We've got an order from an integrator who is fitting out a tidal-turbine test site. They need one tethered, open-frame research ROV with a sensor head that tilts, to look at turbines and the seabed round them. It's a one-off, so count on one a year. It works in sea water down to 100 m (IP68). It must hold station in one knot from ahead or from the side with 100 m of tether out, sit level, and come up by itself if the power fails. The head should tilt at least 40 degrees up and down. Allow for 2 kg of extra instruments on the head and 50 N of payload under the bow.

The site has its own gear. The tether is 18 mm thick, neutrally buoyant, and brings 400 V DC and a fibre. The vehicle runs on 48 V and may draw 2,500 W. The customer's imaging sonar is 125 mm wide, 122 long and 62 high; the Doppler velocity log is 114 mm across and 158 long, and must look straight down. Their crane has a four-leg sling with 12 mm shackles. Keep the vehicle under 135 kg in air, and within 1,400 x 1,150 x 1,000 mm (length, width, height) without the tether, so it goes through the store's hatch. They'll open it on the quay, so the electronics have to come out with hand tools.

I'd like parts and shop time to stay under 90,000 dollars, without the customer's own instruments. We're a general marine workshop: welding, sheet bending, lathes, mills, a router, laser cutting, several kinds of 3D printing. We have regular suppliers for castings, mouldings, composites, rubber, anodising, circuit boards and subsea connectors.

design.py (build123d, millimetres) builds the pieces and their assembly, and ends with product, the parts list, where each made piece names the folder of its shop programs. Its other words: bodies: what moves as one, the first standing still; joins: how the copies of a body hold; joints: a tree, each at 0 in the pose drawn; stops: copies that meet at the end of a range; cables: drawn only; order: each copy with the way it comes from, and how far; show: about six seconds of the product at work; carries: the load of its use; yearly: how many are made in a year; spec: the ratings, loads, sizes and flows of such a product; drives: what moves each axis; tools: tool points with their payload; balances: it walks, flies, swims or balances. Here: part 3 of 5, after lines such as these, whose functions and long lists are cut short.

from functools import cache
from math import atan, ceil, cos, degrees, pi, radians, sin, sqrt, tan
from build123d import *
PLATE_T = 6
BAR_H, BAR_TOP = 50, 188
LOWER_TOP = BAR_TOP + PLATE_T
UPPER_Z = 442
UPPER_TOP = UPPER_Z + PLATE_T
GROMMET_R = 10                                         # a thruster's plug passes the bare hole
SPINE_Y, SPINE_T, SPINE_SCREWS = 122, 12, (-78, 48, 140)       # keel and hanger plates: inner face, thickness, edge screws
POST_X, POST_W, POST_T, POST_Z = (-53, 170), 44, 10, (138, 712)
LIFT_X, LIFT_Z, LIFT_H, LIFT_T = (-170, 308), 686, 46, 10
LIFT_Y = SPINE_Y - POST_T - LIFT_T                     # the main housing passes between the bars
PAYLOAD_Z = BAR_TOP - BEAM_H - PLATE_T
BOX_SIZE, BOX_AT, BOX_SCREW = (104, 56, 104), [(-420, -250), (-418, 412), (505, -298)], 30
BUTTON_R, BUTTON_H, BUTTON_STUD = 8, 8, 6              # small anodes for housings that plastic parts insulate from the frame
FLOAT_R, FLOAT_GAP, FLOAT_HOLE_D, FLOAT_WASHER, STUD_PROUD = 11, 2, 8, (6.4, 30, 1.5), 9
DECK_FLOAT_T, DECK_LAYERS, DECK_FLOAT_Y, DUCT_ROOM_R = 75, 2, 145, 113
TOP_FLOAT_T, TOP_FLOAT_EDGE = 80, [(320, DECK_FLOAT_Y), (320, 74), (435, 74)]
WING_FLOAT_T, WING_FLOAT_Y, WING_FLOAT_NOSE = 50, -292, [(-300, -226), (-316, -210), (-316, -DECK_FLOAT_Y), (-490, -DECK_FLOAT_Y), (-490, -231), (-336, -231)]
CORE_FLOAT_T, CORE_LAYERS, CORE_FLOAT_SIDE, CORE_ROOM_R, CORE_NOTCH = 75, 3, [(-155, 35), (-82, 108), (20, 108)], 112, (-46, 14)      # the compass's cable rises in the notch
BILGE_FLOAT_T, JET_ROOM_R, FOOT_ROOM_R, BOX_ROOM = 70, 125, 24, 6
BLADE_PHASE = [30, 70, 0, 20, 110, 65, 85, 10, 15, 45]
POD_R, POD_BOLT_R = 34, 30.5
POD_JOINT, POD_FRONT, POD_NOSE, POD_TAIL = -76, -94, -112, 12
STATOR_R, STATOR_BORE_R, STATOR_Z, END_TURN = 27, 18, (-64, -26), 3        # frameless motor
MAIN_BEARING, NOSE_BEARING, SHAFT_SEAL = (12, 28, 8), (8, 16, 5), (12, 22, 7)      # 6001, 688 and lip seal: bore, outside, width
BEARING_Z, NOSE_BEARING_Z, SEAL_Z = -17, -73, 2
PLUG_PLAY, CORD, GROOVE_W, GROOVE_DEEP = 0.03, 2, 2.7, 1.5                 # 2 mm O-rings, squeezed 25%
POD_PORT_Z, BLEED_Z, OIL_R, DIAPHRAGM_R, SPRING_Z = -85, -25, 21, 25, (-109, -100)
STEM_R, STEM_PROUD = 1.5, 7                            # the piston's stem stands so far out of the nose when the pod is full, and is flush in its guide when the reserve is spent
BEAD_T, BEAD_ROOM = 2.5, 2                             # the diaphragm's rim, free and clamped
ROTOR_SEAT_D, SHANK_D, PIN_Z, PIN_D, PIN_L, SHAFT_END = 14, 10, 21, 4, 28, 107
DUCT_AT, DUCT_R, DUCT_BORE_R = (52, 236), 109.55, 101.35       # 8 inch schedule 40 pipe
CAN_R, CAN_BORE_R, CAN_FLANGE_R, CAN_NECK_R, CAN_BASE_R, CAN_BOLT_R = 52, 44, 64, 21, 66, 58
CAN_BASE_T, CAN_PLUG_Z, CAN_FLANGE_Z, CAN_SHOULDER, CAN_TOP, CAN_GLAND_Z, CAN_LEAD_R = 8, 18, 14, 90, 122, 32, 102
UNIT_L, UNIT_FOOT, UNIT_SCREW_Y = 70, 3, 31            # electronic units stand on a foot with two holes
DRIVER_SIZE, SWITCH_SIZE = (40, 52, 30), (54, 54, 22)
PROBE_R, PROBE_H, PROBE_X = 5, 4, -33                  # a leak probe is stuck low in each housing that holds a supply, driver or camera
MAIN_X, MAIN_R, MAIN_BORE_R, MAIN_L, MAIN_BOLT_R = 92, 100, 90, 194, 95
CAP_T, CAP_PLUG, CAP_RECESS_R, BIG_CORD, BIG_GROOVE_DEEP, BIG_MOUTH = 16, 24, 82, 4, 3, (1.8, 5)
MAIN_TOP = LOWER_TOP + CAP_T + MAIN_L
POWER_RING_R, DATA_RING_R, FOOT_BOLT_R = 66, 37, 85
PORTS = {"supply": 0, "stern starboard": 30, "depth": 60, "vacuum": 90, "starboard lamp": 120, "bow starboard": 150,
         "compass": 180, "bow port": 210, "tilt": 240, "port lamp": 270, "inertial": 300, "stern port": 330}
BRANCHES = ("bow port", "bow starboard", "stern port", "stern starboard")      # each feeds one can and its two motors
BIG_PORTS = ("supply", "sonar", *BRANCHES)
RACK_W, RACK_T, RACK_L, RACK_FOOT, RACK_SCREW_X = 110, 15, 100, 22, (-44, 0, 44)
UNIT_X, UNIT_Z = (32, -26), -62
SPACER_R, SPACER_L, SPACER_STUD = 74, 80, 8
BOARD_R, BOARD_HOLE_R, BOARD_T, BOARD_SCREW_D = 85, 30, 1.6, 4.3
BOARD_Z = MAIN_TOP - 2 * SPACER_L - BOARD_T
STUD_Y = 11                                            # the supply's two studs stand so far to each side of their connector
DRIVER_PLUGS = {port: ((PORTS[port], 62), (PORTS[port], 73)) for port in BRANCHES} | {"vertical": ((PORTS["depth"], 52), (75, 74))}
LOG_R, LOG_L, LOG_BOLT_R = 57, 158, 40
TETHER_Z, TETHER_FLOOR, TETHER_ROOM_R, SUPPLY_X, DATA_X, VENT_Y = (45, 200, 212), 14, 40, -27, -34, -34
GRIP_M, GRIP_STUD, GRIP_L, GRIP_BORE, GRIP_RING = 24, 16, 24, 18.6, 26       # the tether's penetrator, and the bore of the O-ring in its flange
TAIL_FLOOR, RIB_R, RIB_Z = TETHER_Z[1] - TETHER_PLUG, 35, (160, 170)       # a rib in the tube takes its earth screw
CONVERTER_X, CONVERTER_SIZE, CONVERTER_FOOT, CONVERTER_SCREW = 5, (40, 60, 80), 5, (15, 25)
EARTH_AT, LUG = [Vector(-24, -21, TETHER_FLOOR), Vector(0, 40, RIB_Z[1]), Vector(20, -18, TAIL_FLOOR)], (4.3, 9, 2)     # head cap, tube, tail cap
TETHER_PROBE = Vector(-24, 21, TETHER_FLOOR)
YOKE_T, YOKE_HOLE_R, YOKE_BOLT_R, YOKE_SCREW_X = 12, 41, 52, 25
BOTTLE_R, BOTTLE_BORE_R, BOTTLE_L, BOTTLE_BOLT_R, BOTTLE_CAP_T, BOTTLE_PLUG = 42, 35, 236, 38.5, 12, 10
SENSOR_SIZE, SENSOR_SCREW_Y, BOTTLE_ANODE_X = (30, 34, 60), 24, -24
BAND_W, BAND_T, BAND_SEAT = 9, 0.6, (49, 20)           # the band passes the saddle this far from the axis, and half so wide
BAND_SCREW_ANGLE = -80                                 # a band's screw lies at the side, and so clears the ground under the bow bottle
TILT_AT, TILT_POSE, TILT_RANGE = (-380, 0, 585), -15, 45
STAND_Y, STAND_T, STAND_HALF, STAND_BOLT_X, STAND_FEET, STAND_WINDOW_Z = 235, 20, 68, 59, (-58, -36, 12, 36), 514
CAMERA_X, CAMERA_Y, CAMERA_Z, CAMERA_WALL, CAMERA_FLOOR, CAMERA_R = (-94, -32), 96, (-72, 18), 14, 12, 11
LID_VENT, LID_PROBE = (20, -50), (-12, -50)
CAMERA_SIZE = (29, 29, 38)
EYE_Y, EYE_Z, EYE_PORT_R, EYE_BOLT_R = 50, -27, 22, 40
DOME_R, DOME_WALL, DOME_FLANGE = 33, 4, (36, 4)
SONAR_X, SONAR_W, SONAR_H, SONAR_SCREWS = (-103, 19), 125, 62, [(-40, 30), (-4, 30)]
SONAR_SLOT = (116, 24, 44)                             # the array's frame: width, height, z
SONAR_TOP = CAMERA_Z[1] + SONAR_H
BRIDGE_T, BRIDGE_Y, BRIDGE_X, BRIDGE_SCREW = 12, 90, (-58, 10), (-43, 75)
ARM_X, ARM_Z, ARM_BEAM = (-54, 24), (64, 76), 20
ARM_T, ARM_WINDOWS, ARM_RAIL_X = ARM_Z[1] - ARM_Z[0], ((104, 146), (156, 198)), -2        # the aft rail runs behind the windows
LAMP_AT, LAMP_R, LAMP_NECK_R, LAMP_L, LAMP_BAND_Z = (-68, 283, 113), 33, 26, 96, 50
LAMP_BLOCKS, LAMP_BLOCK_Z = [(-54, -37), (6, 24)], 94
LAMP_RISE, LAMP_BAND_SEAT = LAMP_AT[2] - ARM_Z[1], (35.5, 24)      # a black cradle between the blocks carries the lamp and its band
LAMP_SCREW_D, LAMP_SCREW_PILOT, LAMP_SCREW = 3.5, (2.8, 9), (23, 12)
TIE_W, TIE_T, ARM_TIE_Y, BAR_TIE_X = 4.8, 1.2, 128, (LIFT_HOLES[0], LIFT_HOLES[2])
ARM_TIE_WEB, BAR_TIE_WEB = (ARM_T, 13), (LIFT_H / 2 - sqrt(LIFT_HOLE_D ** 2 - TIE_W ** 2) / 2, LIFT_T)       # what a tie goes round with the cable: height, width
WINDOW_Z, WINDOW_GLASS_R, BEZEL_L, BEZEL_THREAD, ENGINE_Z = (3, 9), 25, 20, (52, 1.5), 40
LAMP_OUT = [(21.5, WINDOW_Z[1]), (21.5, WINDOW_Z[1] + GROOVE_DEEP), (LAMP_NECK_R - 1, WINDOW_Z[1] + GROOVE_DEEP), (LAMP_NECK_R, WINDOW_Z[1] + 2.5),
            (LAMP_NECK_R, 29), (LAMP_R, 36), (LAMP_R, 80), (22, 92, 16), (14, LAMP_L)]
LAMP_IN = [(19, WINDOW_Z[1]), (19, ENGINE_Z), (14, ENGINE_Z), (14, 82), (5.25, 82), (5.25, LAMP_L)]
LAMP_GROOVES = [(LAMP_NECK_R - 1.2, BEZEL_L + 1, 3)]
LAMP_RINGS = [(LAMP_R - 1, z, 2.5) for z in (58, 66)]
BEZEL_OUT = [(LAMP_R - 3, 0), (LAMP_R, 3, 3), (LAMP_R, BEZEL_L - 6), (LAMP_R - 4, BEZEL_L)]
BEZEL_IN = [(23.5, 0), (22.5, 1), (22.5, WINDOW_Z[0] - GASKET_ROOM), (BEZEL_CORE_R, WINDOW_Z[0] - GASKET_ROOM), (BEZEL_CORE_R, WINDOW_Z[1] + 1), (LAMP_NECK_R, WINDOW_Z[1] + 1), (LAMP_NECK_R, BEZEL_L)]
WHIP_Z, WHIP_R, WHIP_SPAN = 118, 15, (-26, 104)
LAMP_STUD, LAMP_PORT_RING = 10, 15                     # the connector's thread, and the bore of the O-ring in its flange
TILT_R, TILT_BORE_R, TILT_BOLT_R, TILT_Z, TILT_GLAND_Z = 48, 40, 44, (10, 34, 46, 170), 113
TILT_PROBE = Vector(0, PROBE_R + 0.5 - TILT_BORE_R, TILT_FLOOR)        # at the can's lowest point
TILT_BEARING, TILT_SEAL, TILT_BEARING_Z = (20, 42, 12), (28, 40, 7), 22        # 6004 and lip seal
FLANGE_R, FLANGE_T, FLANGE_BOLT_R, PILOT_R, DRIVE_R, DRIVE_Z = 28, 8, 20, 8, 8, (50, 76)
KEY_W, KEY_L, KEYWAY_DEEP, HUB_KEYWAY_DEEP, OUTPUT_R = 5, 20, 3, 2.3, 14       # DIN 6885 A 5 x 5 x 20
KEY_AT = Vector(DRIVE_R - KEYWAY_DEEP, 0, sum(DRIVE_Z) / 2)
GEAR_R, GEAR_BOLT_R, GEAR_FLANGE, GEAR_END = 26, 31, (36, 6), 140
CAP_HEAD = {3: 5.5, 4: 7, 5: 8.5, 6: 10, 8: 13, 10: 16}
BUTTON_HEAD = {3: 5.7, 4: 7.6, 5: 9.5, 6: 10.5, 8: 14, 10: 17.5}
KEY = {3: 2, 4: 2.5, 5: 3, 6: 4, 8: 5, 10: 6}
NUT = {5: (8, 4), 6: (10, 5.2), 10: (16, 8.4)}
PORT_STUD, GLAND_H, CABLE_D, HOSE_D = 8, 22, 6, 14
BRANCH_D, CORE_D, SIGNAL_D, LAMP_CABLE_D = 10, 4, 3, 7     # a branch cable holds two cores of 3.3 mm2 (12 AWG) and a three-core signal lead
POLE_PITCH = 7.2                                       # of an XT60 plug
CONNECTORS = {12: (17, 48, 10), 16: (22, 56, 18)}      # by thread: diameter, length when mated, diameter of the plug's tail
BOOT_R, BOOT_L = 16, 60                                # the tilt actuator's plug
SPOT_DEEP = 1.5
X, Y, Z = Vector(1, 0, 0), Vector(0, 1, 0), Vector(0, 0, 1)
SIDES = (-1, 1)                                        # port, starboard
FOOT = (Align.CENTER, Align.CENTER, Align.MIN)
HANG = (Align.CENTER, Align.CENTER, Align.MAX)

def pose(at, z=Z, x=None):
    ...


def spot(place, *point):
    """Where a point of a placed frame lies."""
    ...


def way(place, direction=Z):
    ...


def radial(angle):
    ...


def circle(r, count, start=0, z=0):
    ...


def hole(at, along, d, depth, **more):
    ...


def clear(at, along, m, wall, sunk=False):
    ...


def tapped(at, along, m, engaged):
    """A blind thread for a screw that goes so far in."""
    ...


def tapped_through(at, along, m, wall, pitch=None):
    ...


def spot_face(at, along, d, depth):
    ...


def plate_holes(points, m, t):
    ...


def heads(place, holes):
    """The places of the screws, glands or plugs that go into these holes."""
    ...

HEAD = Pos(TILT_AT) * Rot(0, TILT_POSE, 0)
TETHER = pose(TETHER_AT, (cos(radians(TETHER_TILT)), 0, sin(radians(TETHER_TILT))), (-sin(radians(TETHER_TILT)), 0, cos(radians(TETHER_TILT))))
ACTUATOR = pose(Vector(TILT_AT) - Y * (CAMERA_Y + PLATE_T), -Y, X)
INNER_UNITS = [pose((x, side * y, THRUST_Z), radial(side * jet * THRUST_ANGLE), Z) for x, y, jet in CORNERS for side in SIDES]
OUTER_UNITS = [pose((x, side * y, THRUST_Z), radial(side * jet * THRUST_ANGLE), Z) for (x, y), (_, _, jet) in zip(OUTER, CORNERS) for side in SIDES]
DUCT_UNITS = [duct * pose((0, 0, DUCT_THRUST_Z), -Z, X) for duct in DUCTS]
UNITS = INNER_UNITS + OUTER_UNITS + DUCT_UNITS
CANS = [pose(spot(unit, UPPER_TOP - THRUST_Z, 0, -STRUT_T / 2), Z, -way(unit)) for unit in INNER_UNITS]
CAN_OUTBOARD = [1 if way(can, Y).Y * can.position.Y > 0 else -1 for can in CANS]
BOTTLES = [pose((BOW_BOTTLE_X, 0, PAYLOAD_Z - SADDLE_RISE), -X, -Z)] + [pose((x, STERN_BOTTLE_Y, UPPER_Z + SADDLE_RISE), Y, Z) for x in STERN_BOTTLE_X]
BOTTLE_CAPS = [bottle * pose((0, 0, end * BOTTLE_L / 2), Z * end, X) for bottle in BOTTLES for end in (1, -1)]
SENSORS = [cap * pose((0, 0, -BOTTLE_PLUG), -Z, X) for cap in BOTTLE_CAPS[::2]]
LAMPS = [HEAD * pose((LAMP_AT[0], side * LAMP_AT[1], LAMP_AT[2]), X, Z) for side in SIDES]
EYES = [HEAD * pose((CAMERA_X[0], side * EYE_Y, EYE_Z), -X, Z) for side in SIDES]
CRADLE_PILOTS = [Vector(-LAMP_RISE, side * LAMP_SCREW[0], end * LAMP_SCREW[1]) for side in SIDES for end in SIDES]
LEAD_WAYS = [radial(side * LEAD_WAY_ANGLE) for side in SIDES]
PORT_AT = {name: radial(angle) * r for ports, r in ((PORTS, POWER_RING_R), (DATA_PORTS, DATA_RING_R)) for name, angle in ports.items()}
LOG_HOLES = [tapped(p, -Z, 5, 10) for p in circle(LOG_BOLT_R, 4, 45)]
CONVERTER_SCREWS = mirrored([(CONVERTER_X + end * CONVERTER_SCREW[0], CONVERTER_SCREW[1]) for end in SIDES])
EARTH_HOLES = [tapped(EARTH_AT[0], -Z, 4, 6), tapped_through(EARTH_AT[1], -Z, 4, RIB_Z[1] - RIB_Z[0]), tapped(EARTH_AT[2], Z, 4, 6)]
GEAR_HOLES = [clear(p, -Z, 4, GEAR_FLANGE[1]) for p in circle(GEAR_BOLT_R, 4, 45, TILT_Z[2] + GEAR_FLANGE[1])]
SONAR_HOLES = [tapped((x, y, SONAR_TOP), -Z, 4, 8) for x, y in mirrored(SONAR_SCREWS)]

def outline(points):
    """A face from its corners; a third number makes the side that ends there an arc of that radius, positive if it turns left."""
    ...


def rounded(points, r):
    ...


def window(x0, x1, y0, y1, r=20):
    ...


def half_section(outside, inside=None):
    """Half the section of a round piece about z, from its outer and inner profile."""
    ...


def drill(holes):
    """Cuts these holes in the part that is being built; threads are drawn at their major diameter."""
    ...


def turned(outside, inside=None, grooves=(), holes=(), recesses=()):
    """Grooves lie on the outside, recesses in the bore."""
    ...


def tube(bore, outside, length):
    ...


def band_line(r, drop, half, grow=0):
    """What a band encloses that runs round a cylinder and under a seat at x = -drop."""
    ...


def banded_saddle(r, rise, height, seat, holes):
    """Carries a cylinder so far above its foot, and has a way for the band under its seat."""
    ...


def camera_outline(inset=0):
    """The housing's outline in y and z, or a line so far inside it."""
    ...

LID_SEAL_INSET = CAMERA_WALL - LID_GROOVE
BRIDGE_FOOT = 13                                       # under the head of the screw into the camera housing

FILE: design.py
def make_starboard_arm():  # split on the centreline to fit the printer
    """Half the white bracket: it bridges the sonar and reaches out to the lamp's saddle."""
    low, high = ARM_Z
    top, root, tip = SONAR_TOP + BRIDGE_T, SONAR_W / 2 + 0.5, LAMP_AT[1] + LAMP_R
    with BuildPart() as part:
        cheek = rounded([(BRIDGE_X[0] + 4, CAMERA_Z[1]), (-24, CAMERA_Z[1]), (-24, 52), (BRIDGE_X[1], low), (BRIDGE_X[1], top), (BRIDGE_X[0], top)], 3)
        extrude(Plane.XZ.offset(-0.2) * cheek, BRIDGE_Y - 0.2, dir=Y)
        fillet(part.faces().sort_by(Axis.Y)[-1].edges(), 2.5)
        with Locations((0, 0, SONAR_TOP)):
            Box(200, 2 * root, 100, align=HANG, mode=Mode.SUBTRACT)
        with BuildSketch(Plane.XY.offset(low)):
            add(rounded([(ARM_X[0], root + 8), (BRIDGE_X[1] - 4, root + 8), (ARM_X[1], tip - 90), (ARM_X[1], tip), (ARM_X[0], tip)], 3))
            for y0, y1 in ARM_WINDOWS:
                add(window(ARM_X[0] + ARM_BEAM + 2, ARM_RAIL_X, y0, y1, 8), mode=Mode.SUBTRACT)
            with Locations([(x, y) for x in (-26, -10, 6) for y in (214, 232)]):
                Circle(5, mode=Mode.SUBTRACT)
        extrude(amount=high - low)
        beam = outline([(root + 8, 46), (BRIDGE_Y - 1, 46), (BRIDGE_Y + 17, low - 2, -18), (tip - 2 * LAMP_R - 4, low - 2), (tip - 2 * LAMP_R - 4, high + 6),
                        (BRIDGE_Y + 20, high + 6), (root + 8, top - 2)])
        extrude(Plane.YZ.offset(ARM_X[0] + 1) * beam, ARM_BEAM - 2, dir=X)
        with BuildSketch(Plane.XY.offset(high)):
            for x0, x1 in LAMP_BLOCKS:
                add(window(x0, x1, tip - 2 * LAMP_R, tip, 3))
        extrude(amount=LAMP_BLOCK_Z - high)
        with Locations((0, LAMP_AT[1], LAMP_AT[2])):
            Cylinder(LAMP_R + 0.5, 200, rotation=(0, 90, 0), mode=Mode.SUBTRACT)
        with Locations((ARM_RAIL_X + ARM_TIE_WEB[1], ARM_TIE_Y, low)):       # a notch in the rail keeps the cable tie in its place
            Box(ARM_BEAM, TIE_W + 2, ARM_T, align=(Align.MIN, Align.CENTER, Align.MIN), mode=Mode.SUBTRACT)
        drill([hole((LAMP_AT[0] + LAMP_BAND_Z + p.Z, LAMP_AT[1] + p.Y, high), -Z, LAMP_SCREW_D + 0.5, ARM_T, through=True) for p in CRADLE_PILOTS])
        x, y = BRIDGE_SCREW
        drill([spot_face((x, y, top), -Z, 10, top - CAMERA_Z[1] - BRIDGE_FOOT), clear((x, y, CAMERA_Z[1] + BRIDGE_FOOT), -Z, 5, BRIDGE_FOOT)])
        drill([h for x, y in SONAR_SCREWS for h in (spot_face((x, y, top), -Z, 8, 4), clear((x, y, top), -Z, 4, BRIDGE_T))])
    return part.part


def make_port_arm():
    with BuildPart() as part:
        add(mirror(make_starboard_arm(), Plane.XZ, mode=Mode.PRIVATE))
    return part.part


LAMP_PORT = [tapped_through((0, 0, LAMP_L), -Z, 12, LAMP_L - LAMP_IN[-2][1], 1.5)]


def make_lamp_body():
    return turned(LAMP_OUT, LAMP_IN, LAMP_GROOVES + LAMP_RINGS, LAMP_PORT)


def make_lamp_cradle():
    return banded_saddle(LAMP_R, LAMP_RISE, LAMP_BLOCK_Z - ARM_Z[1], LAMP_BAND_SEAT, [hole(p, X, *LAMP_SCREW_PILOT) for p in CRADLE_PILOTS])


def make_lamp_bezel():
    return turned(BEZEL_OUT, BEZEL_IN)


# ---------------------------------------------------------------- bought pieces
@cache
def screw(kind, m, length):
    """ISO4762 cap, ISO7380 button, ISO10642 countersunk or TAPPING pan head."""
    r = m / 2
    if kind == "ISO4762":
        side = [(r, 0), (CAP_HEAD[m] / 2, 0), (CAP_HEAD[m] / 2, m)]
    elif kind == "ISO7380":
        side = [(r, 0), (BUTTON_HEAD[m] / 2, 0), (BUTTON_HEAD[m] / 2, 0.08 * m), (0.42 * m, 0.55 * m, m)]
    elif kind == "ISO10642":
        side = [(r, -0.62 * m), (1.12 * m, 0)]
    else:
        side = [(r, 0), (0.95 * m, 0), (0.95 * m, 0.48 * m), (0.63 * m, 0.83 * m)]
    with BuildPart() as part:
        revolve(half_section([(r, -length)] + side), Axis.Z)
        with BuildSketch(Plane.XY.offset(side[-1][1])):
            RegularPolygon(KEY[round(m)] / 2, 6, major_radius=False)
        extrude(amount=-0.4 * m, mode=Mode.SUBTRACT)
    return part.part


def make_cap_nut():
    """DIN 986 M10."""
    with BuildPart() as part:
        with BuildSketch():
            RegularPolygon(17 / 2, 6, major_radius=False)
        extrude(amount=6.5)
        revolve(half_section([(8, 0), (8, 11.5), (0.3, 18.1, 8.2)]), Axis.Z)
        Cylinder(5, 13, align=FOOT, mode=Mode.SUBTRACT)
    return part.part


def nut(m, domed=False):
    flats, high = NUT[m]
    with BuildPart() as part:
        with BuildSketch():
            RegularPolygon(flats / 2, 6, major_radius=False)
        extrude(amount=0.8 * m if domed else high)
        r = 0.475 * flats
        revolve(half_section([(r, 0), (r, 2 * m - r), (0.3, 2 * m, r + 0.01)] if domed else [(r - 0.1, 0), (r - 0.1, high + 0.3 * m)]), Axis.Z)
        Cylinder(m / 2, 1.2 * m if domed else 3 * m, align=FOOT, mode=Mode.SUBTRACT)
    return part.part


def port_fitting(m, body, bore=0):
    """A stud, a flange with the O-ring that seals it on its face, a hexagon."""
    r, rim = m / 2, CONNECTORS[m][0] / 2
    ring = [(r + 0.3, 0), (r + 0.3, 1.1), (r + 0.5, 1.1), (r + 0.8, 0), (r + 1.4, 0), (r + 1.7, 1.1), (r + 1.9, 1.1), (r + 1.9, 0)]
    with BuildPart() as part:
        revolve(half_section([(r, -PORT_STUD), (r, 0), *ring, (rim, 0), (rim, 2), (r, 2), (r, 7), *body]), Axis.Z)
        with BuildSketch(Plane.XY.offset(2)):
            RegularPolygon(r + 1.5, 6, major_radius=False)
        extrude(amount=4.5)
        if bore:
            Cylinder(bore / 2, 4 * GLAND_H, mode=Mode.SUBTRACT)
    return part.part


@cache
def penetrator(m=12, cable=CABLE_D):
    """Its cable is potted in."""
    return port_fitting(m, [(m / 2 + 2, 7), (m / 2 + 2, GLAND_H - 6), (m / 2 - 0.5, GLAND_H)], cable + 0.2)


@cache
def connector(m):
    """A bulkhead socket, mated with the keyed plug that is moulded on its cable and held by its locking sleeve."""
    d, length, tail = CONNECTORS[m]
    return port_fitting(m, [(m / 2, 11), (d / 2, 11), (d / 2, length - 18), (d / 2 - 1.5, length - 18), (tail / 2, length)])


def make_tilt_connector():
    return port_fitting(12, [(6, 9), (BOOT_R, 9), (BOOT_R, 20), (5, BOOT_L)])


def make_plug():
    return port_fitting(12, [(5, 8)])


def make_fill_valve():
    with BuildPart() as part:
        revolve(half_section([(3, -6), (3, 0), (4, 0), (4, 6), (5, 6), (5, 13), (4, 14)]), Axis.Z)
        with BuildSketch():
            RegularPolygon(5, 6, major_radius=False)
        extrude(amount=5)
    return part.part


def make_button_anode():
    return turned([(2.5, -BUTTON_STUD), (2.5, 0), (BUTTON_R, 0), (BUTTON_R, BUTTON_H - 3), (BUTTON_R - 3, BUTTON_H, 3)])


def o_ring(bore, cord=CORD):
    with BuildPart() as part:
        Torus((bore + cord) / 2, cord / 2)
    return part.part


def make_lid_seal():
    path = camera_outline(LID_SEAL_INSET).face().outer_wire()
    with BuildPart() as part:
        with BuildSketch(Plane(path @ 0, z_dir=path % 0)):
            Circle(CORD / 2)
        sweep(path=path)
    return part.part


def bearing_ring(size, inner):
    bore, outside, width = size
    race = bore + 0.32 * (outside - bore)
    return tube(bore, race, width) if inner else tube(race + 0.4, outside, width)


def lip_seal(size):
    bore, outside, width = size
    return turned([(outside / 2 + 0.1, 0), (outside / 2 + 0.1, width)],
                  [(outside / 2 - 1.5, 0), (outside / 2 - 1.5, width - 2), (bore / 2 + 2, width - 2), (bore / 2 + 2, 1.5), (bore / 2 + 1, 1.5), (bore / 2 - 0.2, 2.5), (bore / 2 + 0.6, width)])


def make_stator():
    z0, z1 = STATOR_Z
    r, coil = STATOR_R - 0.03, STATOR_R - 2
    with BuildPart() as part:
        revolve(half_section([(coil, z0 - END_TURN), (coil, z0), (r, z0), (r, z1), (coil, z1), (coil, z1 + END_TURN)],
                             [(STATOR_BORE_R, z0 - END_TURN), (STATOR_BORE_R, z1 + END_TURN)]), Axis.Z)
        with Locations((STATOR_R, 0, z0)):             # the stack's notch lies uppermost and leads air to the bleed screw
            Box(2, 3, z1 - z0, align=FOOT, mode=Mode.SUBTRACT)
    return part.part


def make_rotor():
    return tube(ROTOR_SEAT_D + 0.04, 2 * STATOR_BORE_R - 1, STATOR_Z[1] - STATOR_Z[0])


OIL_CUP = [(0, SPRING_Z[1] + 2), (OIL_R - 3.5, SPRING_Z[1] + 2), (OIL_R - 1.2, POD_FRONT)]


def make_diaphragm():
    return turned([(STEM_R, POD_NOSE - STEM_PROUD), (STEM_R, SPRING_Z[1]), (OIL_R - 3, SPRING_Z[1]), (OIL_R - 0.5, POD_FRONT - BEAD_T),
                   (DIAPHRAGM_R, POD_FRONT - BEAD_T), (DIAPHRAGM_R, POD_FRONT)], OIL_CUP)


def make_pod_oil():  # it fills all the pod; only the oil room's share is drawn
    return turned([*OIL_CUP[1:], (OIL_R, POD_FRONT), (OIL_R, POD_JOINT)])


def make_grommet():
    lip, r = GROMMET_R + 1.5, GROMMET_R
    return turned([(r, -1.5), (lip, 0), (r, 0), (r, PLATE_T), (lip, PLATE_T), (lip, PLATE_T + 1.5)], [(4.5, -1.5), (4.5, PLATE_T + 1.5)])


def dowel(d, length):
    return turned([(d / 2 - 0.3, 0), (d / 2, 0.8), (d / 2, length - 0.8), (d / 2 - 0.3, length)])


def unit(size, length=UNIT_L, screw_y=UNIT_SCREW_Y):
    """A cased electronic unit on its foot."""
    with BuildPart() as part:
        Box(min(size[0], 30), length, UNIT_FOOT, align=FOOT)
        Box(*size, align=FOOT)
        drill([clear((0, side * screw_y, UNIT_FOOT), -Z, 3, UNIT_FOOT) for side in SIDES])
    return part.part


def make_converter():
    with BuildPart() as part:
        with Locations((CONVERTER_X, 0)):
            Box(*CONVERTER_SIZE, align=FOOT)
        with Locations([(x, y, CONVERTER_FOOT) for x, y in CONVERTER_SCREWS]):
            Box(10, 10, CONVERTER_SIZE[2], align=FOOT, mode=Mode.SUBTRACT)
        drill(plate_holes(CONVERTER_SCREWS, 3, CONVERTER_FOOT))
    return part.part


def make_sensor():
    with BuildPart() as part:
        add(unit(SENSOR_SIZE, 2 * SENSOR_SCREW_Y + 9, SENSOR_SCREW_Y))
        Cylinder(6, 12, align=FOOT, mode=Mode.SUBTRACT)
    return part.part


def make_camera():
    with BuildPart() as part:
        add(unit(CAMERA_SIZE, 2 * SENSOR_SCREW_Y + 9, SENSOR_SCREW_Y))
        Cylinder(15, 66, align=FOOT)
    return part.part


def make_leak_probe():
    return turned([(PROBE_R, 0), (PROBE_R, PROBE_H)])


def make_spacer():
    with BuildPart() as part:
        with BuildSketch():
            RegularPolygon(3.5, 6, major_radius=False)
        extrude(amount=-SPACER_L)
        Cylinder(2, SPACER_STUD, align=FOOT)
        drill([tapped((0, 0, -SPACER_L), Z, 4, SPACER_STUD)])
    return part.part


def make_velocity_log():
    with BuildPart() as part:
        revolve(half_section([(LOG_R - 22, -LOG_L), (LOG_R, 12 - LOG_L), (LOG_R, 50 - LOG_L), (LOG_R - 5, 55 - LOG_L), (LOG_R - 5, 0)]), Axis.Z)
        drill(LOG_HOLES + [spot_face(p, Z, 24, 1) for p in circle(19, 4, 0, -LOG_L)])
    return part.part


def block(size, holes):
    with BuildPart() as part:
        Box(*size, align=HANG)
        fillet(part.edges().filter_by(Axis.Z), 4)
        drill(holes)
    return part.part


def face_groove(bore, z):
    """A stretch of profile: the groove in a flange at that z for an O-ring of this bore, which the sea presses against the inner wall."""
    return [(bore / 2, z), (bore / 2, z + GROOVE_DEEP), (bore / 2 + GROOVE_W, z + GROOVE_DEEP), (bore / 2 + GROOVE_W, z)]


def make_tether_grip():
    """The tether is potted in; the flange's O-ring seals on the tail cap's face."""
    r = GRIP_M / 2
    with BuildPart() as part:
        revolve(half_section([(r, -GRIP_STUD), (r, 0), *face_groove(GRIP_RING, 0), (18, 0), (18, 3), (14, 3), (14, 16), (11, GRIP_L)],
                             [(GRIP_BORE / 2, -GRIP_STUD), (GRIP_BORE / 2, GRIP_L)]), Axis.Z)
        with BuildSketch(Plane.XY.offset(3)):
            RegularPolygon(15, 6, major_radius=False)
            Circle(10, mode=Mode.SUBTRACT)
        extrude(amount=8)
    return part.part


ROD_L = 182


def make_tie_rod():
    return turned([(2.5, -ROD_L), (2.5, 0)])


def float_stud(name):
    return turned([(3, -STUD_LENGTHS[name]), (3, 0)])


def band(r, drop, half):
    """A worm-drive hose clamp as it sits."""
    with BuildPart() as part:
        extrude(band_line(r, drop, half, BAND_T), BAND_W / 2, both=True)
        with Locations(Rot(0, 0, BAND_SCREW_ANGLE) * Pos(r + 3, 0)):
            Cylinder(4, 20, rotation=(90, 0, 0))
        extrude(band_line(r, drop, half), BAND_W, both=True, mode=Mode.SUBTRACT)
    return part.part


def make_gearmotor_case():
    z = TILT_Z[2]
    return turned([(GEAR_FLANGE[0], z), (GEAR_FLANGE[0], z + GEAR_FLANGE[1]), (GEAR_R, z + GEAR_FLANGE[1]), (GEAR_R, GEAR_END)],
                  [(18, z), (18, z + 5), (OUTPUT_R + 0.1, z + 5), (OUTPUT_R + 0.1, DRIVE_Z[1] + 2), (0, DRIVE_Z[1] + 2)], holes=GEAR_HOLES)


def make_gearmotor_output():
    with BuildPart() as part:
        with BuildSketch(Plane.XY.offset(DRIVE_Z[0] + 1.5)):
            Circle(OUTPUT_R)
            Circle(DRIVE_R, mode=Mode.SUBTRACT)
            Rectangle(DRIVE_R + HUB_KEYWAY_DEEP, KEY_W + 0.02, align=(Align.MIN, Align.CENTER), mode=Mode.SUBTRACT)
        extrude(amount=DRIVE_Z[1] - DRIVE_Z[0] + 0.4)
    return part.part


def make_drive_key():
    with BuildPart() as part:
        with BuildSketch(Plane(KEY_AT, x_dir=Z, z_dir=X)):
            SlotOverall(KEY_L, KEY_W)
        extrude(amount=KEY_W)
    return part.part


def circlip(groove_d, thickness, rim):
    with BuildPart() as part:
        add(tube(min(groove_d, rim), max(groove_d, rim), thickness))
        with Locations((rim / 2, 0)):
            Box(12, 3, 4, mode=Mode.SUBTRACT)
    return part.part


def make_dome():
    inner = DOME_R - DOME_WALL
    with BuildPart() as part:
        Sphere(DOME_R, arc_size1=0, align=FOOT)
        Cylinder(*DOME_FLANGE, align=FOOT)
        Sphere(inner, mode=Mode.SUBTRACT)
    return part.part


def sonar_frame(inset=0):
    width, height, z = SONAR_SLOT
    return Plane.YZ.offset(SONAR_X[0]) * window(inset - width / 2, width / 2 - inset, z - height / 2 + inset, z + height / 2 - inset, 7 - inset)


def make_sonar():
    with BuildPart() as part:
        with Locations((sum(SONAR_X) / 2, 0, CAMERA_Z[1])):
            Box(SONAR_X[1] - SONAR_X[0], SONAR_W, SONAR_H, align=FOOT)
        chamfer(part.faces().sort_by(Axis.X)[0].edges().sort_by(Axis.Z)[-1], 18)
        fillet(part.edges().filter_by(Axis.X).group_by(Axis.Z)[0], 4)
        with Locations((SONAR_X[1], 0, SONAR_SLOT[2])):
            Cylinder(10, 50, rotation=(0, 90, 0))
        extrude(sonar_frame() - sonar_frame(4), 3, dir=-X)
        drill(SONAR_HOLES)
    return part.part


def make_lamp_glass():
    return turned([(WINDOW_GLASS_R, 0), (WINDOW_GLASS_R, WINDOW_Z[1] - WINDOW_Z[0])])


def make_light_engine():
    return turned([(18.9, WINDOW_Z[1]), (18.9, ENGINE_Z)], [(17.5, WINDOW_Z[1]), (7, 24), (0, 24)])


WHIP = Pos(0, 0, WHIP_Z) * Rot(0, 90 + TILT_POSE, 0)


def make_lamp_connector():
    """Screws into the lamp's tail and seals on its face; its body stands up behind the lamp."""
    low, high = WHIP_SPAN
    with BuildPart() as part:
        revolve(half_section([(6, LAMP_L - LAMP_STUD), (6, LAMP_L), *face_groove(LAMP_PORT_RING, LAMP_L), (12, LAMP_L), (12, WHIP_Z)]), Axis.Z)
        add(WHIP * turned([(WHIP_R - 4, low), (WHIP_R - 1, low + 6), (WHIP_R - 1, 40), (WHIP_R + 2, 62), (WHIP_R + 2, 76), (WHIP_R - 5, high)]))
    return part.part


TETHER_D, SLEEVE_D, SLEEVE_BEND_R, SLEEVE_BEND, SLEEVE_TAIL = 18, 21, 160, 25, 100
WRAP_PITCH, WRAP_W, WRAP_T, WRAP_TURNS = 64, 34, 1.5, 11
TIE_X, TIE_Y, TIE_RISE = (-104, -65, 78), -358, 20
SENSOR_CABLE_D, SMALL_RISE = 6.5, 12
SMALL_TIES = [(-380, 40, PAYLOAD_Z + PLATE_T + SMALL_RISE), (-60, 0, LOWER_TOP + SMALL_RISE)]
# Three ties keep the log's cable out of the stern nozzles: under the lower deck, on it, and on the upper deck
LOG_TIES = [pose((350, -247, BAR_TOP - SMALL_RISE), -X, -Z), pose((246, 0, LOWER_TOP + SMALL_RISE), -X, Z), pose((248, -20, UPPER_TOP + SMALL_RISE), -Y, Z)]
# A tie on the starboard bow post keeps the camera's cable out of the bow nozzles
CAMERA_TIE = pose((POST_X[0], SPINE_Y - POST_T - SMALL_RISE, 640), X, -Y)
ARM_TIES = [HEAD * pose((ARM_RAIL_X + ARM_TIE_WEB[1] / 2, side * ARM_TIE_Y, ARM_Z[0] - LAMP_CABLE_D / 2), -Y * side, -Z) for side in SIDES]
BAR_TIES = [pose((x, side * (LIFT_Y + LIFT_T / 2), LIFT_Z - (LIFT_H + LAMP_CABLE_D) / 2), X, -Z) for side in SIDES for x in BAR_TIE_X]


def sleeve_at(angle):
    """The frame of the tether's sleeve so far round its bend."""
    return Pos(SLEEVE_BEND_R, 0, GRIP_L) * Rot(0, angle, 0) * Pos(-SLEEVE_BEND_R, 0, 0)


def make_tether_sleeve():
    with BuildPart() as part:
        with BuildSketch(Plane.XY.offset(GRIP_L)):
            Circle(SLEEVE_D / 2)
            Circle(GRIP_BORE / 2, mode=Mode.SUBTRACT)
        revolve(axis=Axis((SLEEVE_BEND_R, 0, GRIP_L), Y), revolution_arc=SLEEVE_BEND)
        add(sleeve_at(SLEEVE_BEND) * tube(GRIP_BORE, SLEEVE_D, SLEEVE_TAIL))
    return part.part


def make_spiral_wrap():
    r = (SLEEVE_D + WRAP_T) / 2 - 0.2                  # it is wound a little tighter than the sleeve
    with BuildPart() as part:
        with BuildSketch(Plane.XZ):
            with Locations((r, WRAP_W / 2)):
                Rectangle(WRAP_T, WRAP_W)
        sweep(path=Edge.make_helix(WRAP_PITCH, WRAP_PITCH * WRAP_TURNS, r), is_frenet=True)
    return part.part


def cable_tie(d, rise):
    """A tie on its base; z runs along the cable and x upward."""
    with BuildPart() as part:
        Cylinder(d / 2 + 1.6, 5)
        with Locations((d / 2 + 3, 0)):
            Box(6, 7, 7)
        with Locations((-rise, 0)):
            Box(rise, 3, 5, align=(Align.MIN, Align.CENTER, Align.CENTER))
            Box(2, 12, 16, align=(Align.MIN, Align.CENTER, Align.CENTER))
        Cylinder(d / 2 + 0.1, 8, mode=Mode.SUBTRACT)
    return part.part


def strap_tie(height, width):
    """A plain tie round a lamp cable and the web that it lies on; z runs along the cable and x away from the web."""
    r = LAMP_CABLE_D / 2
    with BuildPart() as part:
        for grow, reach, mode in ((TIE_T, TIE_W / 2, Mode.ADD), (0, TIE_W, Mode.SUBTRACT)):
            with BuildSketch():
                add(band_line(r, r, width / 2, grow))
                with Locations((-r - height / 2, 0)):
                    Rectangle(height + 2 * grow, width + 2 * grow)
            extrude(amount=reach, both=True, mode=mode)
        with Locations((r + TIE_T / 2, 0)):
            Box(5, 6, 7, align=(Align.MIN, Align.CENTER, Align.CENTER))
    return part.part


# ---------------------------------------------------------------- cables
POLES = list(zip(SIDES, ("black plastic", "red plastic")))
# The cores of a cable where its jacket ends: diameter, finish, and how far each lies from the middle
PHASE_CORES, HALL_LEAD = [(1.6, finish, k * 1.7) for k, finish in ((-1, "red plastic"), (0, "yellow plastic"), (1, "blue plastic"))], (2, "grey plastic")      # 0.75 mm2 a phase
MOTOR_CORES = PHASE_CORES + [(*HALL_LEAD, 3.5)]
BRANCH_CORES = [(CORE_D, finish, side * POLE_PITCH / 2) for side, finish in POLES] + [(SIGNAL_D, "grey plastic", 0)]
CAN_ENTRY_R, LOOP_R, LOOP_Z = CAN_R - SPOT_DEEP - PORT_STUD, 3 * CORE_D, 64


class OnHead(Vector):
    """A point of a cable's way that tilts with the head."""


def on_head(*point):
    return OnHead(spot(HEAD, *point))


def route(d, corners, finish="black rubber"):
    """A cable from corner to corner, with each bend as wide as its legs allow."""
    bodies = ["head" if isinstance(p, OnHead) else "frame" for p in corners]
    corners = [Vector(p) for p in corners]
    legs = [b - a for a, b in zip(corners, corners[1:])]
    through = [[bodies[0], corners[0], legs[0].normalized()]]
    for k in range(1, len(legs)):
        before, after = legs[k - 1], legs[k]
        reach = min(before.length / 2, after.length / 2)
        for leg, sign in ((before, -1), (after, 1)):
            point = corners[k] + leg.normalized() * reach * sign
            if (point - through[-1][1]).length > 4:
                through.append([bodies[k], point, leg.normalized()])
    through.append([bodies[-1], corners[-1], legs[-1].normalized()])
    return {"d": d, "finish": finish, "through": through}


def lead(d, finish, *stations):
    """A cable through these points, each with its direction."""
    return {"d": d, "finish": finish, "through": [["head" if isinstance(p, OnHead) else "frame", Vector(p), Vector(along).normalized()] for p, along in stations]}


def inside(place, *stations):
    """These points and directions of a placed frame."""
    return [(spot(place, Vector(p)), way(place, Vector(along))) for p, along in stations]


def quarter(start, first, second, r):
    """The stations of a quarter circle that turns from one direction into another."""
    return [(start + first * r * sin(radians(a)) + second * r * (1 - cos(radians(a))), first * cos(radians(a)) + second * sin(radians(a))) for a in (0, 45, 90)]


def plugged(port):
    """Where a cable meets its plug on the top cap."""
    return X * MAIN_X + PORT_AT[port] + Z * (MAIN_TOP + CAP_T + CONNECTORS[16 if port in BIG_PORTS else 12][1])


def down_to(port, height):
    return [Vector(plugged(port).X, plugged(port).Y, height), plugged(port)]


def drop_to(port, height):
    return [(p, -Z) for p in down_to(port, height)]


def pod_plug(unit):
    return spot(unit, POD_R - SPOT_DEEP + CONNECTORS[12][1], 0, POD_PORT_Z)

def corner_cables(k, port):
    """The branch cable and both motor cables of a driver can; each ends in its penetrator."""
    can, out, z, mouth = CANS[k], Y * CAN_OUTBOARD[k], Z * CAN_GLAND_Z, CAN_R - SPOT_DEEP + GLAND_H
    inner, outer = pod_plug(INNER_UNITS[k]), pod_plug(OUTER_UNITS[k])

    def through_deck(side):
        return inside(can, (side * CAN_ENTRY_R + z, side), *quarter(side * mouth + z, side, -Z, CAN_LEAD_R - mouth), (side * CAN_LEAD_R - Z * PLATE_T, -Z))

    grommet, bend, wide = spot(can, out * CAN_LEAD_R - Z * PLATE_T), (UPPER_Z - outer.Z) / 2, 3.5 * BRANCH_D
    across = Vector(outer.X - grommet.X, outer.Y - grommet.Y).normalized()
    rise = inside(can, (z - out * CAN_ENTRY_R, -out), *quarter(z - out * mouth, -out, Z, wide))
    onward = Vector(plugged(port).X - rise[-1][0].X, plugged(port).Y - rise[-1][0].Y).normalized()
    fall = Vector(plugged(port).X, plugged(port).Y, rise[-1][0].Z + wide) - onward * wide
    return [lead(BRANCH_D, "black rubber", *rise, *quarter(rise[-1][0], Z, onward, wide)[1:], *quarter(fall, onward, -Z, wide), (plugged(port), -Z)),
            lead(CABLE_D, "black rubber", *through_deck(X), (inner, -Z)),
            lead(CABLE_D, "black rubber", *through_deck(out), *quarter(grommet, -Z, across, bend)[1:], *quarter(outer + (Z - across) * bend, across, -Z, bend))]


def can_leads(can, outboard):
    """The cores arch over the driver, long enough to be plugged while the can is held 40 above it; the leak probe's lead is short."""
    def arch(side, aside):
        at = Z.cross(side) * aside + side * CAN_ENTRY_R
        return inside(can, *quarter(at + Z * CAN_GLAND_Z, -side, Z, LOOP_R), *quarter(at - side * LOOP_R + Z * LOOP_Z, Z, -side, LOOP_R),
                      (at - side * 3 * LOOP_R + Z * LOOP_Z, -Z), (at - side * 3 * LOOP_R + Z * (CAN_PLUG_Z + DRIVER_SIZE[2]), -Z))

    return ([lead(d, finish, *arch(side, aside)) for side, cores in ((X, MOTOR_CORES), (Y * outboard, MOTOR_CORES), (-Y * outboard, BRANCH_CORES)) for d, finish, aside in cores]
            + [lead(2, "white plastic", *inside(can, ((PROBE_X, 0, CAN_PLUG_Z + PROBE_H), Z), ((-DRIVER_SIZE[0] / 2, 0, CAN_GLAND_Z + 4), X)))])


def duct_cable(unit, side, port):
    return lead(CABLE_D, "black rubber", (pod_plug(unit), way(unit, X)), *inside(unit, ((DUCT_R, 0, POD_PORT_Z), X)), ((-46, side * 138, 618), -Z),
                ((-12, side * 118, 572), (1, -side, -0.3)), ((60, side * 45 + 25, 562), (1, -side * 0.5, -0.2)), *drop_to(port, 510))


def pod_leads(unit):
    """Three phase cores and the five-core Hall lead, from the pod's connector through the oil room to the stator."""
    pins, end = POD_R - SPOT_DEEP - PORT_STUD, STATOR_Z[0] - END_TURN
    cores = [(d, finish, LEAD_WAYS[0], aside) for d, finish, aside in PHASE_CORES] + [(*HALL_LEAD, LEAD_WAYS[1], 0)]
    return [lead(d, finish, *inside(unit, ((pins, out.Y * 6 + aside, POD_PORT_Z - 0.5), (-1, out.Y, 0.2)),
                                    *[(out * (STATOR_BORE_R + 0.8) + Z.cross(out) * aside + Z * z, Z) for z in (POD_JOINT, end)])) for d, finish, out, aside in cores]


def tied(tie, half=5):
    """The stations of a cable where it runs through a tie."""
    return [(spot(tie, 0, 0, end * half), way(tie)) for end in SIDES]


def lamp_cable(k, port):
    """It loops from the connector's top to the arm's tie, and sags from there to the lift bar's two.
    That bight takes up the head's tilt: it is 375 long, the tilt needs 340 at most, and a way by the duct's rim would need 415."""
    side, (whip, tie) = SIDES[k], (HEAD.inverse() * place for place in (LAMPS[k] * WHIP, ARM_TIES[k]))
    entry, (way_out, inboard) = tied(tie)
    on_arm = inside(HEAD, (spot(whip, 0, 0, WHIP_SPAN[1]), way(whip)), *[((x, side * y, z), (dx, side * dy, dz)) for (x, y, z), (dx, dy, dz) in LAMP_LOOPS[k]],
                    entry, *quarter(way_out, inboard, X, 3.5 * LAMP_CABLE_D))
    return lead(LAMP_CABLE_D, "black rubber", *[(OnHead(p), along) for p, along in on_arm], ((-232, side * 62, 578), X),
                *tied(BAR_TIES[2 * k], 20), *tied(BAR_TIES[2 * k + 1]), ((plugged(port).X - 24, side * 72, 586), (0.4, -side * 0.25, -1)), *drop_to(port, 495))


def lamp_lead(lamp):
    """It is long enough to be plugged to the light engine in front of the lamp."""
    coil = [(radial(90 * k) * 10 + Z * (68 - 3 * k), radial(90 * k + 90) - Z * 0.2) for k in range(1, 7)]
    stations = inside(lamp, ((0, 0, LAMP_L - LAMP_STUD), -Z), ((0, 0, LAMP_L - LAMP_STUD - 3), -Z), ((7, 3, 71), (0.4, 1, -0.9)), *coil, ((-8, -8, ENGINE_Z), -Z))
    return lead(2, "red plastic", *[(OnHead(p), along) for p, along in stations])


def on_board(x, y, height=10):
    return Vector(MAIN_X + x, y, BOARD_Z + BOARD_T + height)


def on_rack(x, y, size, end):
    """A point on the lower or upper end of a unit of that size."""
    return Vector(MAIN_X + x, y, MAIN_TOP + UNIT_Z + end * size[1] / 2)


def pigtail_start(port, aside, straight):
    """From the pins of a connector in the top cap, straight down so far."""
    return [(X * MAIN_X + PORT_AT[port] + aside + Z * (MAIN_TOP + z), -Z) for z in (CAP_T - PORT_STUD, -straight)]


def pigtail(port, d, finish, end, aside=X * 0, straight=0):
    return lead(d, finish, *pigtail_start(port, aside, straight), (end, -Z))


def driver_plugs(name):
    """Where the cores of a driver's branch end on the board: both poles of its power plug, then its signal plug."""
    (angle, r), (signal_angle, signal_r) = DRIVER_PLUGS[name]
    poles = [radial(angle) * r + radial(angle - 90) * aside for _, _, aside in BRANCH_CORES[:2]]
    return [on_board(p.X, p.Y, height) for p, height in zip(poles + [radial(signal_angle) * signal_r], (16, 16, 10))]


def branch_pigtails(port):
    pins = [radial(PORTS[port] - 90) * aside + radial(PORTS[port]) * (0 if aside else 3) for _, _, aside in BRANCH_CORES]
    return [pigtail(port, d, finish, end, pin, RACK_L) for (d, finish, _), pin, end in zip(BRANCH_CORES, pins, driver_plugs(port))]


def bottle_end(bottle, more):
    return spot(bottle, 0, 0, BOTTLE_L / 2 + BOTTLE_CAP_T + more)


def bottle_plug(bottle):
    return bottle_end(bottle, CONNECTORS[12][1])


def bottle_cable(bottle, port, wide):
    """A stern bottle's cable takes the direct way over the branch cables, and is too short to reach a nozzle."""
    rise = quarter(bottle_plug(bottle), Y, Z, 4 * CABLE_D)
    onward = Vector(plugged(port).X - rise[-1][0].X, plugged(port).Y - rise[-1][0].Y).normalized()
    fall = Vector(plugged(port).X, plugged(port).Y, rise[-1][0].Z + wide) - onward * wide
    return lead(CABLE_D, "black rubber", *rise, *quarter(rise[-1][0], Z, onward, wide)[1:], *quarter(fall, onward, -Z, wide), (plugged(port), -Z))


GRIP = TETHER * Pos(0, 0, TETHER_Z[2])
WRAP = GRIP * sleeve_at(SLEEVE_BEND)
CONVERTER_TOP, CONVERTER_SIDE = TETHER_FLOOR + CONVERTER_SIZE[2], CONVERTER_X - CONVERTER_SIZE[0] / 2
TETHER_CABLE = lead(TETHER_D, "yellow plastic", *inside(TETHER, ((8, 0, CONVERTER_TOP), Z), ((0, 0, TAIL_FLOOR), Z)),
                    *[(place.position, way(place)) for place in (GRIP * sleeve_at(0), GRIP * sleeve_at(SLEEVE_BEND / 2), WRAP, WRAP * Pos(0, 0, WRAP_PITCH * (WRAP_TURNS + 1)))])
SONAR_LOOP = lead(HOSE_D, "blue plastic", (on_head(SONAR_X[1] + 25, 0, SONAR_SLOT[2]), way(HEAD, X)), (on_head(91, -14, 87), way(HEAD, (0.1, -0.55, 1))),
                  ((-316, -221, 675), (0.15, -0.77, -1)))
SONAR_RUN = route(HOSE_D, [(-342, -205, 712), (-262, -268, 565), *[(x, TIE_Y, UPPER_TOP + TIE_RISE) for x in (-185, 35, 135)], (190, -240, 505), (160, -180, 560)])
SONAR_DROP = lead(HOSE_D, "blue plastic", ((114, -100, 600), (-0.5, 0.87, 0)), *drop_to("sonar", 525))
SONAR_CABLE = SONAR_LOOP | {"through": SONAR_LOOP["through"] + SONAR_RUN["through"][1:] + SONAR_DROP["through"]}
PORT_BOX, STARBOARD_BOX, STERN_BOX = (Vector(x, y, BAR_TOP - BOX_SIZE[2]) for x, y in BOX_AT)
BOX_SIDE = BOX_SIZE[1] / 2
# A lamp cable's stations on the head, y outboard: the port one drops through its arm's outer window, the starboard one behind its arm
LAMP_LOOPS = [[((62, 260, 266), (-1, -0.7, 0.05)), ((-1, 212, 200), (-0.3, -0.3, -1)), ((-20, 187, 84), (0, 0, -1)), ((-9, 164, 58), (0.5, -1, 0))],
              [((100, 240, 242), (0.5, -1, -0.1)), ((104, 200, 175), (-0.25, -0.2, -1)), ((52, 184, 72), (-0.8, -0.3, -0.7)), ((17, 164, 58), (-1, -1, 0))]]
DATA_PINS, TILT_PINS = Vector(DATA_X, 0, TETHER_Z[2] - PORT_STUD), Vector(TILT_R - SPOT_DEEP - PORT_STUD, 0, TILT_GLAND_Z)
OUTSIDE_CABLES = [
    TETHER_CABLE, SONAR_CABLE,
    lead(HOSE_D, "black rubber", *inside(TETHER, ((SUPPLY_X, 0, -CONNECTORS[16][1]), -Z)), *drop_to("supply", 590)),
    lead(CABLE_D, "black rubber", *inside(TETHER, (DATA_PINS, Z), ((DATA_X, 0, TETHER_Z[2] + GLAND_H), Z)),
         ((556, -8, 684), (0, -0.3, -1)), ((470, -35, 622), (-0.9, 0, -0.4)), ((300, -25, 600), -X), ((180, -22, 590), (-1, 0, -0.3)), *drop_to("tether", 520)),
    *[cable for k, port in enumerate(BRANCHES) for cable in corner_cables(k, port)],
    *[duct_cable(*args) for args in zip(DUCT_UNITS, SIDES, ("port duct", "starboard duct"))],
    *[lamp_cable(k, port) for k, port in enumerate(("port lamp", "starboard lamp"))],
    route(CABLE_D, [spot(ACTUATOR, TILT_R - SPOT_DEEP + BOOT_L, 0, TILT_GLAND_Z), spot(ACTUATOR, 175, 0, TILT_GLAND_Z), (-170, -90, 600), (-110, -70, 700), (-40, -70, 570),
                    *down_to("tilt", 550)]),
    lead(CABLE_D, "black rubber", *[(on_head(x, 0, EYE_Z), way(HEAD, X)) for x in (CAMERA_X[1], 10)], ((-210, 24, 490), X), *tied(CAMERA_TIE), *drop_to("camera", 540)),
    *[bottle_cable(*args) for args in zip(BOTTLES[1:], ("inertial", "depth"), (38, 50))],
    lead(CABLE_D, "black rubber", (bottle_plug(BOTTLES[0]), -X), ((-520, 55, 58), Y), ((-460, 290, 92), (0.3, 1, 0.15)), (STARBOARD_BOX + Vector(-25, -BOX_SIDE, 20), Y)),
    lead(SENSOR_CABLE_D, "black rubber", (STARBOARD_BOX + Vector(15, -BOX_SIDE, 45), -Y), ((-470, 190, 102), (-0.4, -1, 0)), ((-490, 0, 102), -Y), (PORT_BOX + Vector(-35, BOX_SIDE, 45), -Y)),
    lead(SENSOR_CABLE_D, "black rubber", (PORT_BOX + Vector(-20, BOX_SIDE, 16), Y), ((-480, -125, 94), (-1, 1, -0.1)), ((-520, 0, 79), Y), ((-450, 115, 82), (1, 0, 0.2)),
         ((-415, 70, 125), (0.3, -1, 0.6)), (SMALL_TIES[0], X), ((-228, 25, 170), (0.6, -0.3, 1)), ((-185, 0, SMALL_TIES[1][2]), X), *quarter(Vector(SMALL_TIES[1]), X, Z, 30),
         *quarter(plugged("compass") - X * 56, Z, X, 28), *quarter(plugged("compass") + (Z - X) * 28, X, -Z, 28)[1:]),
    route(HOSE_D, [(MAIN_X + LOG_R - 5, 0, 95), (250, -20, 100), (340, -130, 48), (470, -160, 52), (520, -185, 112), STERN_BOX + Vector(15, BOX_SIDE, 28)], "yellow plastic"),
    lead(SENSOR_CABLE_D, "black rubber", (STERN_BOX + Vector(-BOX_SIZE[0] / 2, 0, 66), -X), *tied(LOG_TIES[0]), ((320, -226, 176), (-0.3, 1, 0)), ((285, -60, 178), (-0.1, 1, 0.1)),
         *tied(LOG_TIES[1]), ((214, 4, 232), (0, 0.1, 1)), ((207, 25, 438), Z), ((230, 22, 462), (1, -0.3, 0)), *tied(LOG_TIES[2]), ((226, -52, 490), (-1, -0.1, 0.8)),
         ((142, -46, 528), (-1, 0.15, 0)), *drop_to("log", 496)),
]
# Inside the housings each lead ends in a keyed plug or a ring lug, and has spare length to lift its cap; only cans and lamps show that, elsewhere it takes the short way
INSIDE_CABLES = [
    *[core for unit in UNITS for core in pod_leads(unit)],
    *[core for args in zip(CANS, CAN_OUTBOARD) for core in can_leads(*args)],
    lead(3, "blue plastic", *inside(TETHER, ((-9, 0, CONVERTER_TOP), Z), ((3 - RIB_R, 0, RIB_Z[1]), Z), ((DATA_X, 0, TAIL_FLOOR), Z), (DATA_PINS, Z))),
    *[lead(5.5, finish, *inside(TETHER, *[((SUPPLY_X, side * 3, z), Z) for z in (PORT_STUD, 30)], *quarter(Vector(-32, side * 17, CONVERTER_TOP), Z, X, 20),
                                *quarter(Vector(-12, side * 17, CONVERTER_TOP + 20), X, -Z, 20)[1:])) for side, finish in POLES],
    *[lead(2.5, "green plastic", *inside(TETHER, *ends)) for ends in (
        [(EARTH_AT[0] + Vector(-2, 4.3, LUG[2]), Z), ((CONVERTER_SIDE, -14, 45), X)],
        [(EARTH_AT[1] + Vector(0, -LUG[1] / 2, 1.5), -Y), ((10, 24, RIB_Z[0] - 5), -Z), ((20, 13, CONVERTER_TOP), -Z)],
        [(EARTH_AT[2] + Vector(4.8, 0, -LUG[2]), -Z), ((20, -13, CONVERTER_TOP), -Z)])],
    lead(2, "white plastic", *inside(TETHER, (TETHER_PROBE + Z * PROBE_H, Z), ((CONVERTER_SIDE, 14, 40), X))),
    *[pigtail("supply", 5.5, finish, on_board(POWER_RING_R, side * STUD_Y), Y * side * 3) for side, finish in POLES],
    *[core for port in BRANCHES for core in branch_pigtails(port)],
    *[pigtail(port, 4, "black rubber", on_board(PORT_AT[port].X, PORT_AT[port].Y)) for port in PORTS if port not in ("vacuum", *BIG_PORTS)],
    lead(2, "grey plastic", *pigtail_start("tilt", Y * 3.5, RACK_L), (on_board(-4, -44, 36), (1, 0.3, 0)), (on_rack(28, -34, DRIVER_SIZE, -1), Z)),
    *[pigtail(port, d, finish, on_rack(x, y + aside, DRIVER_SIZE, 1), Y * aside) for port, x, y in (("port duct", 38, 28), ("starboard duct", 17, 31)) for d, finish, aside in MOTOR_CORES],
    *[pigtail(port, 3, "blue plastic", on_rack(x, y, SWITCH_SIZE, 1)) for port, x, y in (("camera", -38, -20), ("sonar", -18, -25), ("log", -5, -25), ("tether", -3, -14))],
    *[lead(d, finish, (plug, Z), (on_rack(x, y, DRIVER_SIZE, -1), Z)) for (d, finish, _), plug, (x, y) in zip(BRANCH_CORES, driver_plugs("vertical"), ((32, 28), (39, 25), (18, 34)))],
    lead(4, "red plastic", (on_board(5, 64), Z), (on_board(18, 20, 36), (0.3, -1, 0)), (on_rack(32, -22, DRIVER_SIZE, -1), Z)),
    lead(3, "red plastic", (on_board(-1, 64), Z), (on_board(-10, 20, 36), (-0.3, -1, 0)), (on_rack(-24, -18, SWITCH_SIZE, -1), Z)),
    lead(3, "red plastic", (on_board(-7, 64), Z), (on_rack(-24, 20, SWITCH_SIZE, -1), Z)),
    lead(3, "blue plastic", (on_rack(-10, -22, SWITCH_SIZE, -1), -Z), (on_board(5, -26, 54), X), (on_rack(20, -30, DRIVER_SIZE, -1), Z)),
    lead(3, "blue plastic", (on_rack(-44, -20, SWITCH_SIZE, -1), -Z), (on_board(-44, 0, 50), Y), (on_rack(-44, 20, SWITCH_SIZE, -1), Z)),
    lead(2, "white plastic", ((MAIN_X + PROBE_X, 0, LOWER_TOP + CAP_T + PROBE_H), Z), (on_board(-14, -3, -2), Z), (on_board(-14, -3, 18), Z), (on_board(-25, -5, 30), -X),
         (on_board(-37, -6), -Z)),
    lead(3, "red plastic", *inside(ACTUATOR, *quarter(TILT_PINS, -X, Z, 10), *quarter(Vector(TILT_PINS.X - 10, 0, GEAR_END), Z, -X, 11), ((TILT_PINS.X - 32, 0, GEAR_END), -Z))),
    lead(2, "white plastic", *inside(ACTUATOR, (TILT_PROBE - Z * PROBE_H, -Z), (radial(-50) * 31 + Z * 122, radial(40) - Z * 0.7), (TILT_PINS - Y * 3, (1, 0.3, 0)))),
    *[lead(3, "blue plastic", (on_head(CAMERA_X[1], side * 1.5, EYE_Z), way(HEAD, -X)), (on_head(CAMERA_X[1] - 22, side * (EYE_Y - CAMERA_SIZE[1] / 2), EYE_Z), Y * side))
      for side in SIDES],
    lead(2, "white plastic", (on_head(CAMERA_X[1] - PROBE_H, *LID_PROBE), way(HEAD, -X)), (on_head(CAMERA_X[1] - 22, CAMERA_SIZE[1] / 2 - EYE_Y, EYE_Z - 9), -Y)),
    *[route(4, [bottle_end(bottle, -PORT_STUD), spot(sensor, 0, 0, 12)], "red plastic") for bottle, sensor in zip(BOTTLES, SENSORS)],
    route(3, [spot(BOTTLE_CAPS[5], 0, 0, BOTTLE_CAP_T - PORT_STUD), spot(SENSORS[2], 0, 0, SENSOR_SIZE[2])], "red plastic"),
    *[lamp_lead(lamp) for lamp in LAMPS],
]


# ---------------------------------------------------------------- where every copy stands
def upright(inner, thickness):
    """The places of a port and a starboard plate that stand along the vehicle, inner faces this far from its centreline."""
    return [Pos(0, y, 0) * Rot(90, 0, 0) for y in (-inner, inner + thickness)]


def from_sides(points, y, facing=1):
    return [pose((x, side * y, z), Y * side * facing) for side in SIDES for x, z in points]


def from_above(points, z):
    return [Pos(x, y, z) for x, y in points]


def from_below(points, z):
    return [pose((x, y, z), -Z) for x, y in points]


def within(frames, *places):
    return [frame * place for frame in frames for place in places]


def into(frames, holes):
    return [place for frame in frames for place in heads(frame, holes)]


def up(z):
    return Pos(0, 0, z)


def flip(z):
    return pose((0, 0, z), -Z, X)


def rings(frames, grooves):
    return within(frames, *[up(z + width / 2) for _, z, width in grooves])


def unit_screws(frames, y=UNIT_SCREW_Y):
    return within(frames, *[Pos(0, side * y, UNIT_FOOT) for side in SIDES])


def layers(z, thickness, count):
    return [up(z + k * thickness) for k in range(count)]


def stud_length(grip, nuts=1):
    """The next length, in steps of 5, that stands out of its washers and nuts."""
    return 5 * ceil((grip + nuts * (FLOAT_WASHER[2] + STUD_PROUD)) / 5)


SPINNING = [unit * Rot(0, 0, phase) for unit, phase in zip(UNITS, BLADE_PHASE)]
RIGHT_HAND = [0, 3, 5, 6, 8]                           # the two propellers of each pair turn against each other
LEFT_HAND = [k for k in range(len(UNITS)) if k not in RIGHT_HAND]
LEVEL_UNITS = INNER_UNITS + OUTER_UNITS
DISCS = within(CANS, up(-2 * PLATE_T))
MAIN = Pos(MAIN_X, 0, MAIN_TOP - MAIN_L / 2)
TOP_CAP, BOTTOM_CAP = MAIN * up(MAIN_L / 2), MAIN * flip(-MAIN_L / 2)
RACK_UNITS = [TOP_CAP * pose((x, side * RACK_T / 2, UNIT_Z), Y * side, X) for side in (1, -1) for x in UNIT_X]
EARTHS = heads(TETHER, EARTH_HOLES)
DRIVERS = within(CANS, up(CAN_PLUG_Z)) + RACK_UNITS[:1]
STANDS = [Pos(TILT_AT) * place for place in upright(STAND_Y, STAND_T)]
AXLES = [HEAD * pose((0, side * (CAMERA_Y + PLATE_T), 0), Y * side, X) for side in SIDES]
CHEEKS = within([HEAD], *upright(CAMERA_Y, PLATE_T))
LID = HEAD * Location(Plane.YZ.offset(CAMERA_X[1]))
CAMERAS = within(EYES, up(CAMERA_X[0] - CAMERA_X[1]))
YOKE = TETHER * up(-YOKE_T)
MAIN_BEARINGS = within(UNITS, up(BEARING_Z), up(BEARING_Z + MAIN_BEARING[2]))
TILT_BEARINGS = within([ACTUATOR], up(TILT_BEARING_Z), up(TILT_BEARING_Z + TILT_BEARING[2]))
POST_BOLTS = [(x, LIFT_Z) for x in POST_X]
DECK_FLOAT_TOP = UPPER_TOP + DECK_LAYERS * DECK_FLOAT_T
TOP_FLOAT_TOP, WING_FLOAT_TOP = DECK_FLOAT_TOP + DECK_LAYERS * TOP_FLOAT_T, UPPER_TOP + WING_FLOAT_T
CORE_Z, BILGE_Z = (UPPER_Z - CORE_LAYERS * CORE_FLOAT_T, UPPER_TOP + CORE_FLOAT_T), BAR_TOP - BILGE_FLOAT_T
# The M6 studs are set in the decks with threadlocker; their locknuts are only drawn snug, on wide washers that spare the foam
STUD_LENGTHS = {"Fore stud": stud_length(DECK_FLOAT_TOP - UPPER_Z), "Aft stud": stud_length(TOP_FLOAT_TOP - UPPER_Z), "Short stud": stud_length(WING_FLOAT_TOP - UPPER_Z),
                "Bilge stud": stud_length(LOWER_TOP - BILGE_Z), "Core stud": stud_length(CORE_Z[1] - CORE_Z[0], 2), "Spine stud": stud_length(2 * (LIFT_Y + LIFT_T), 2)}
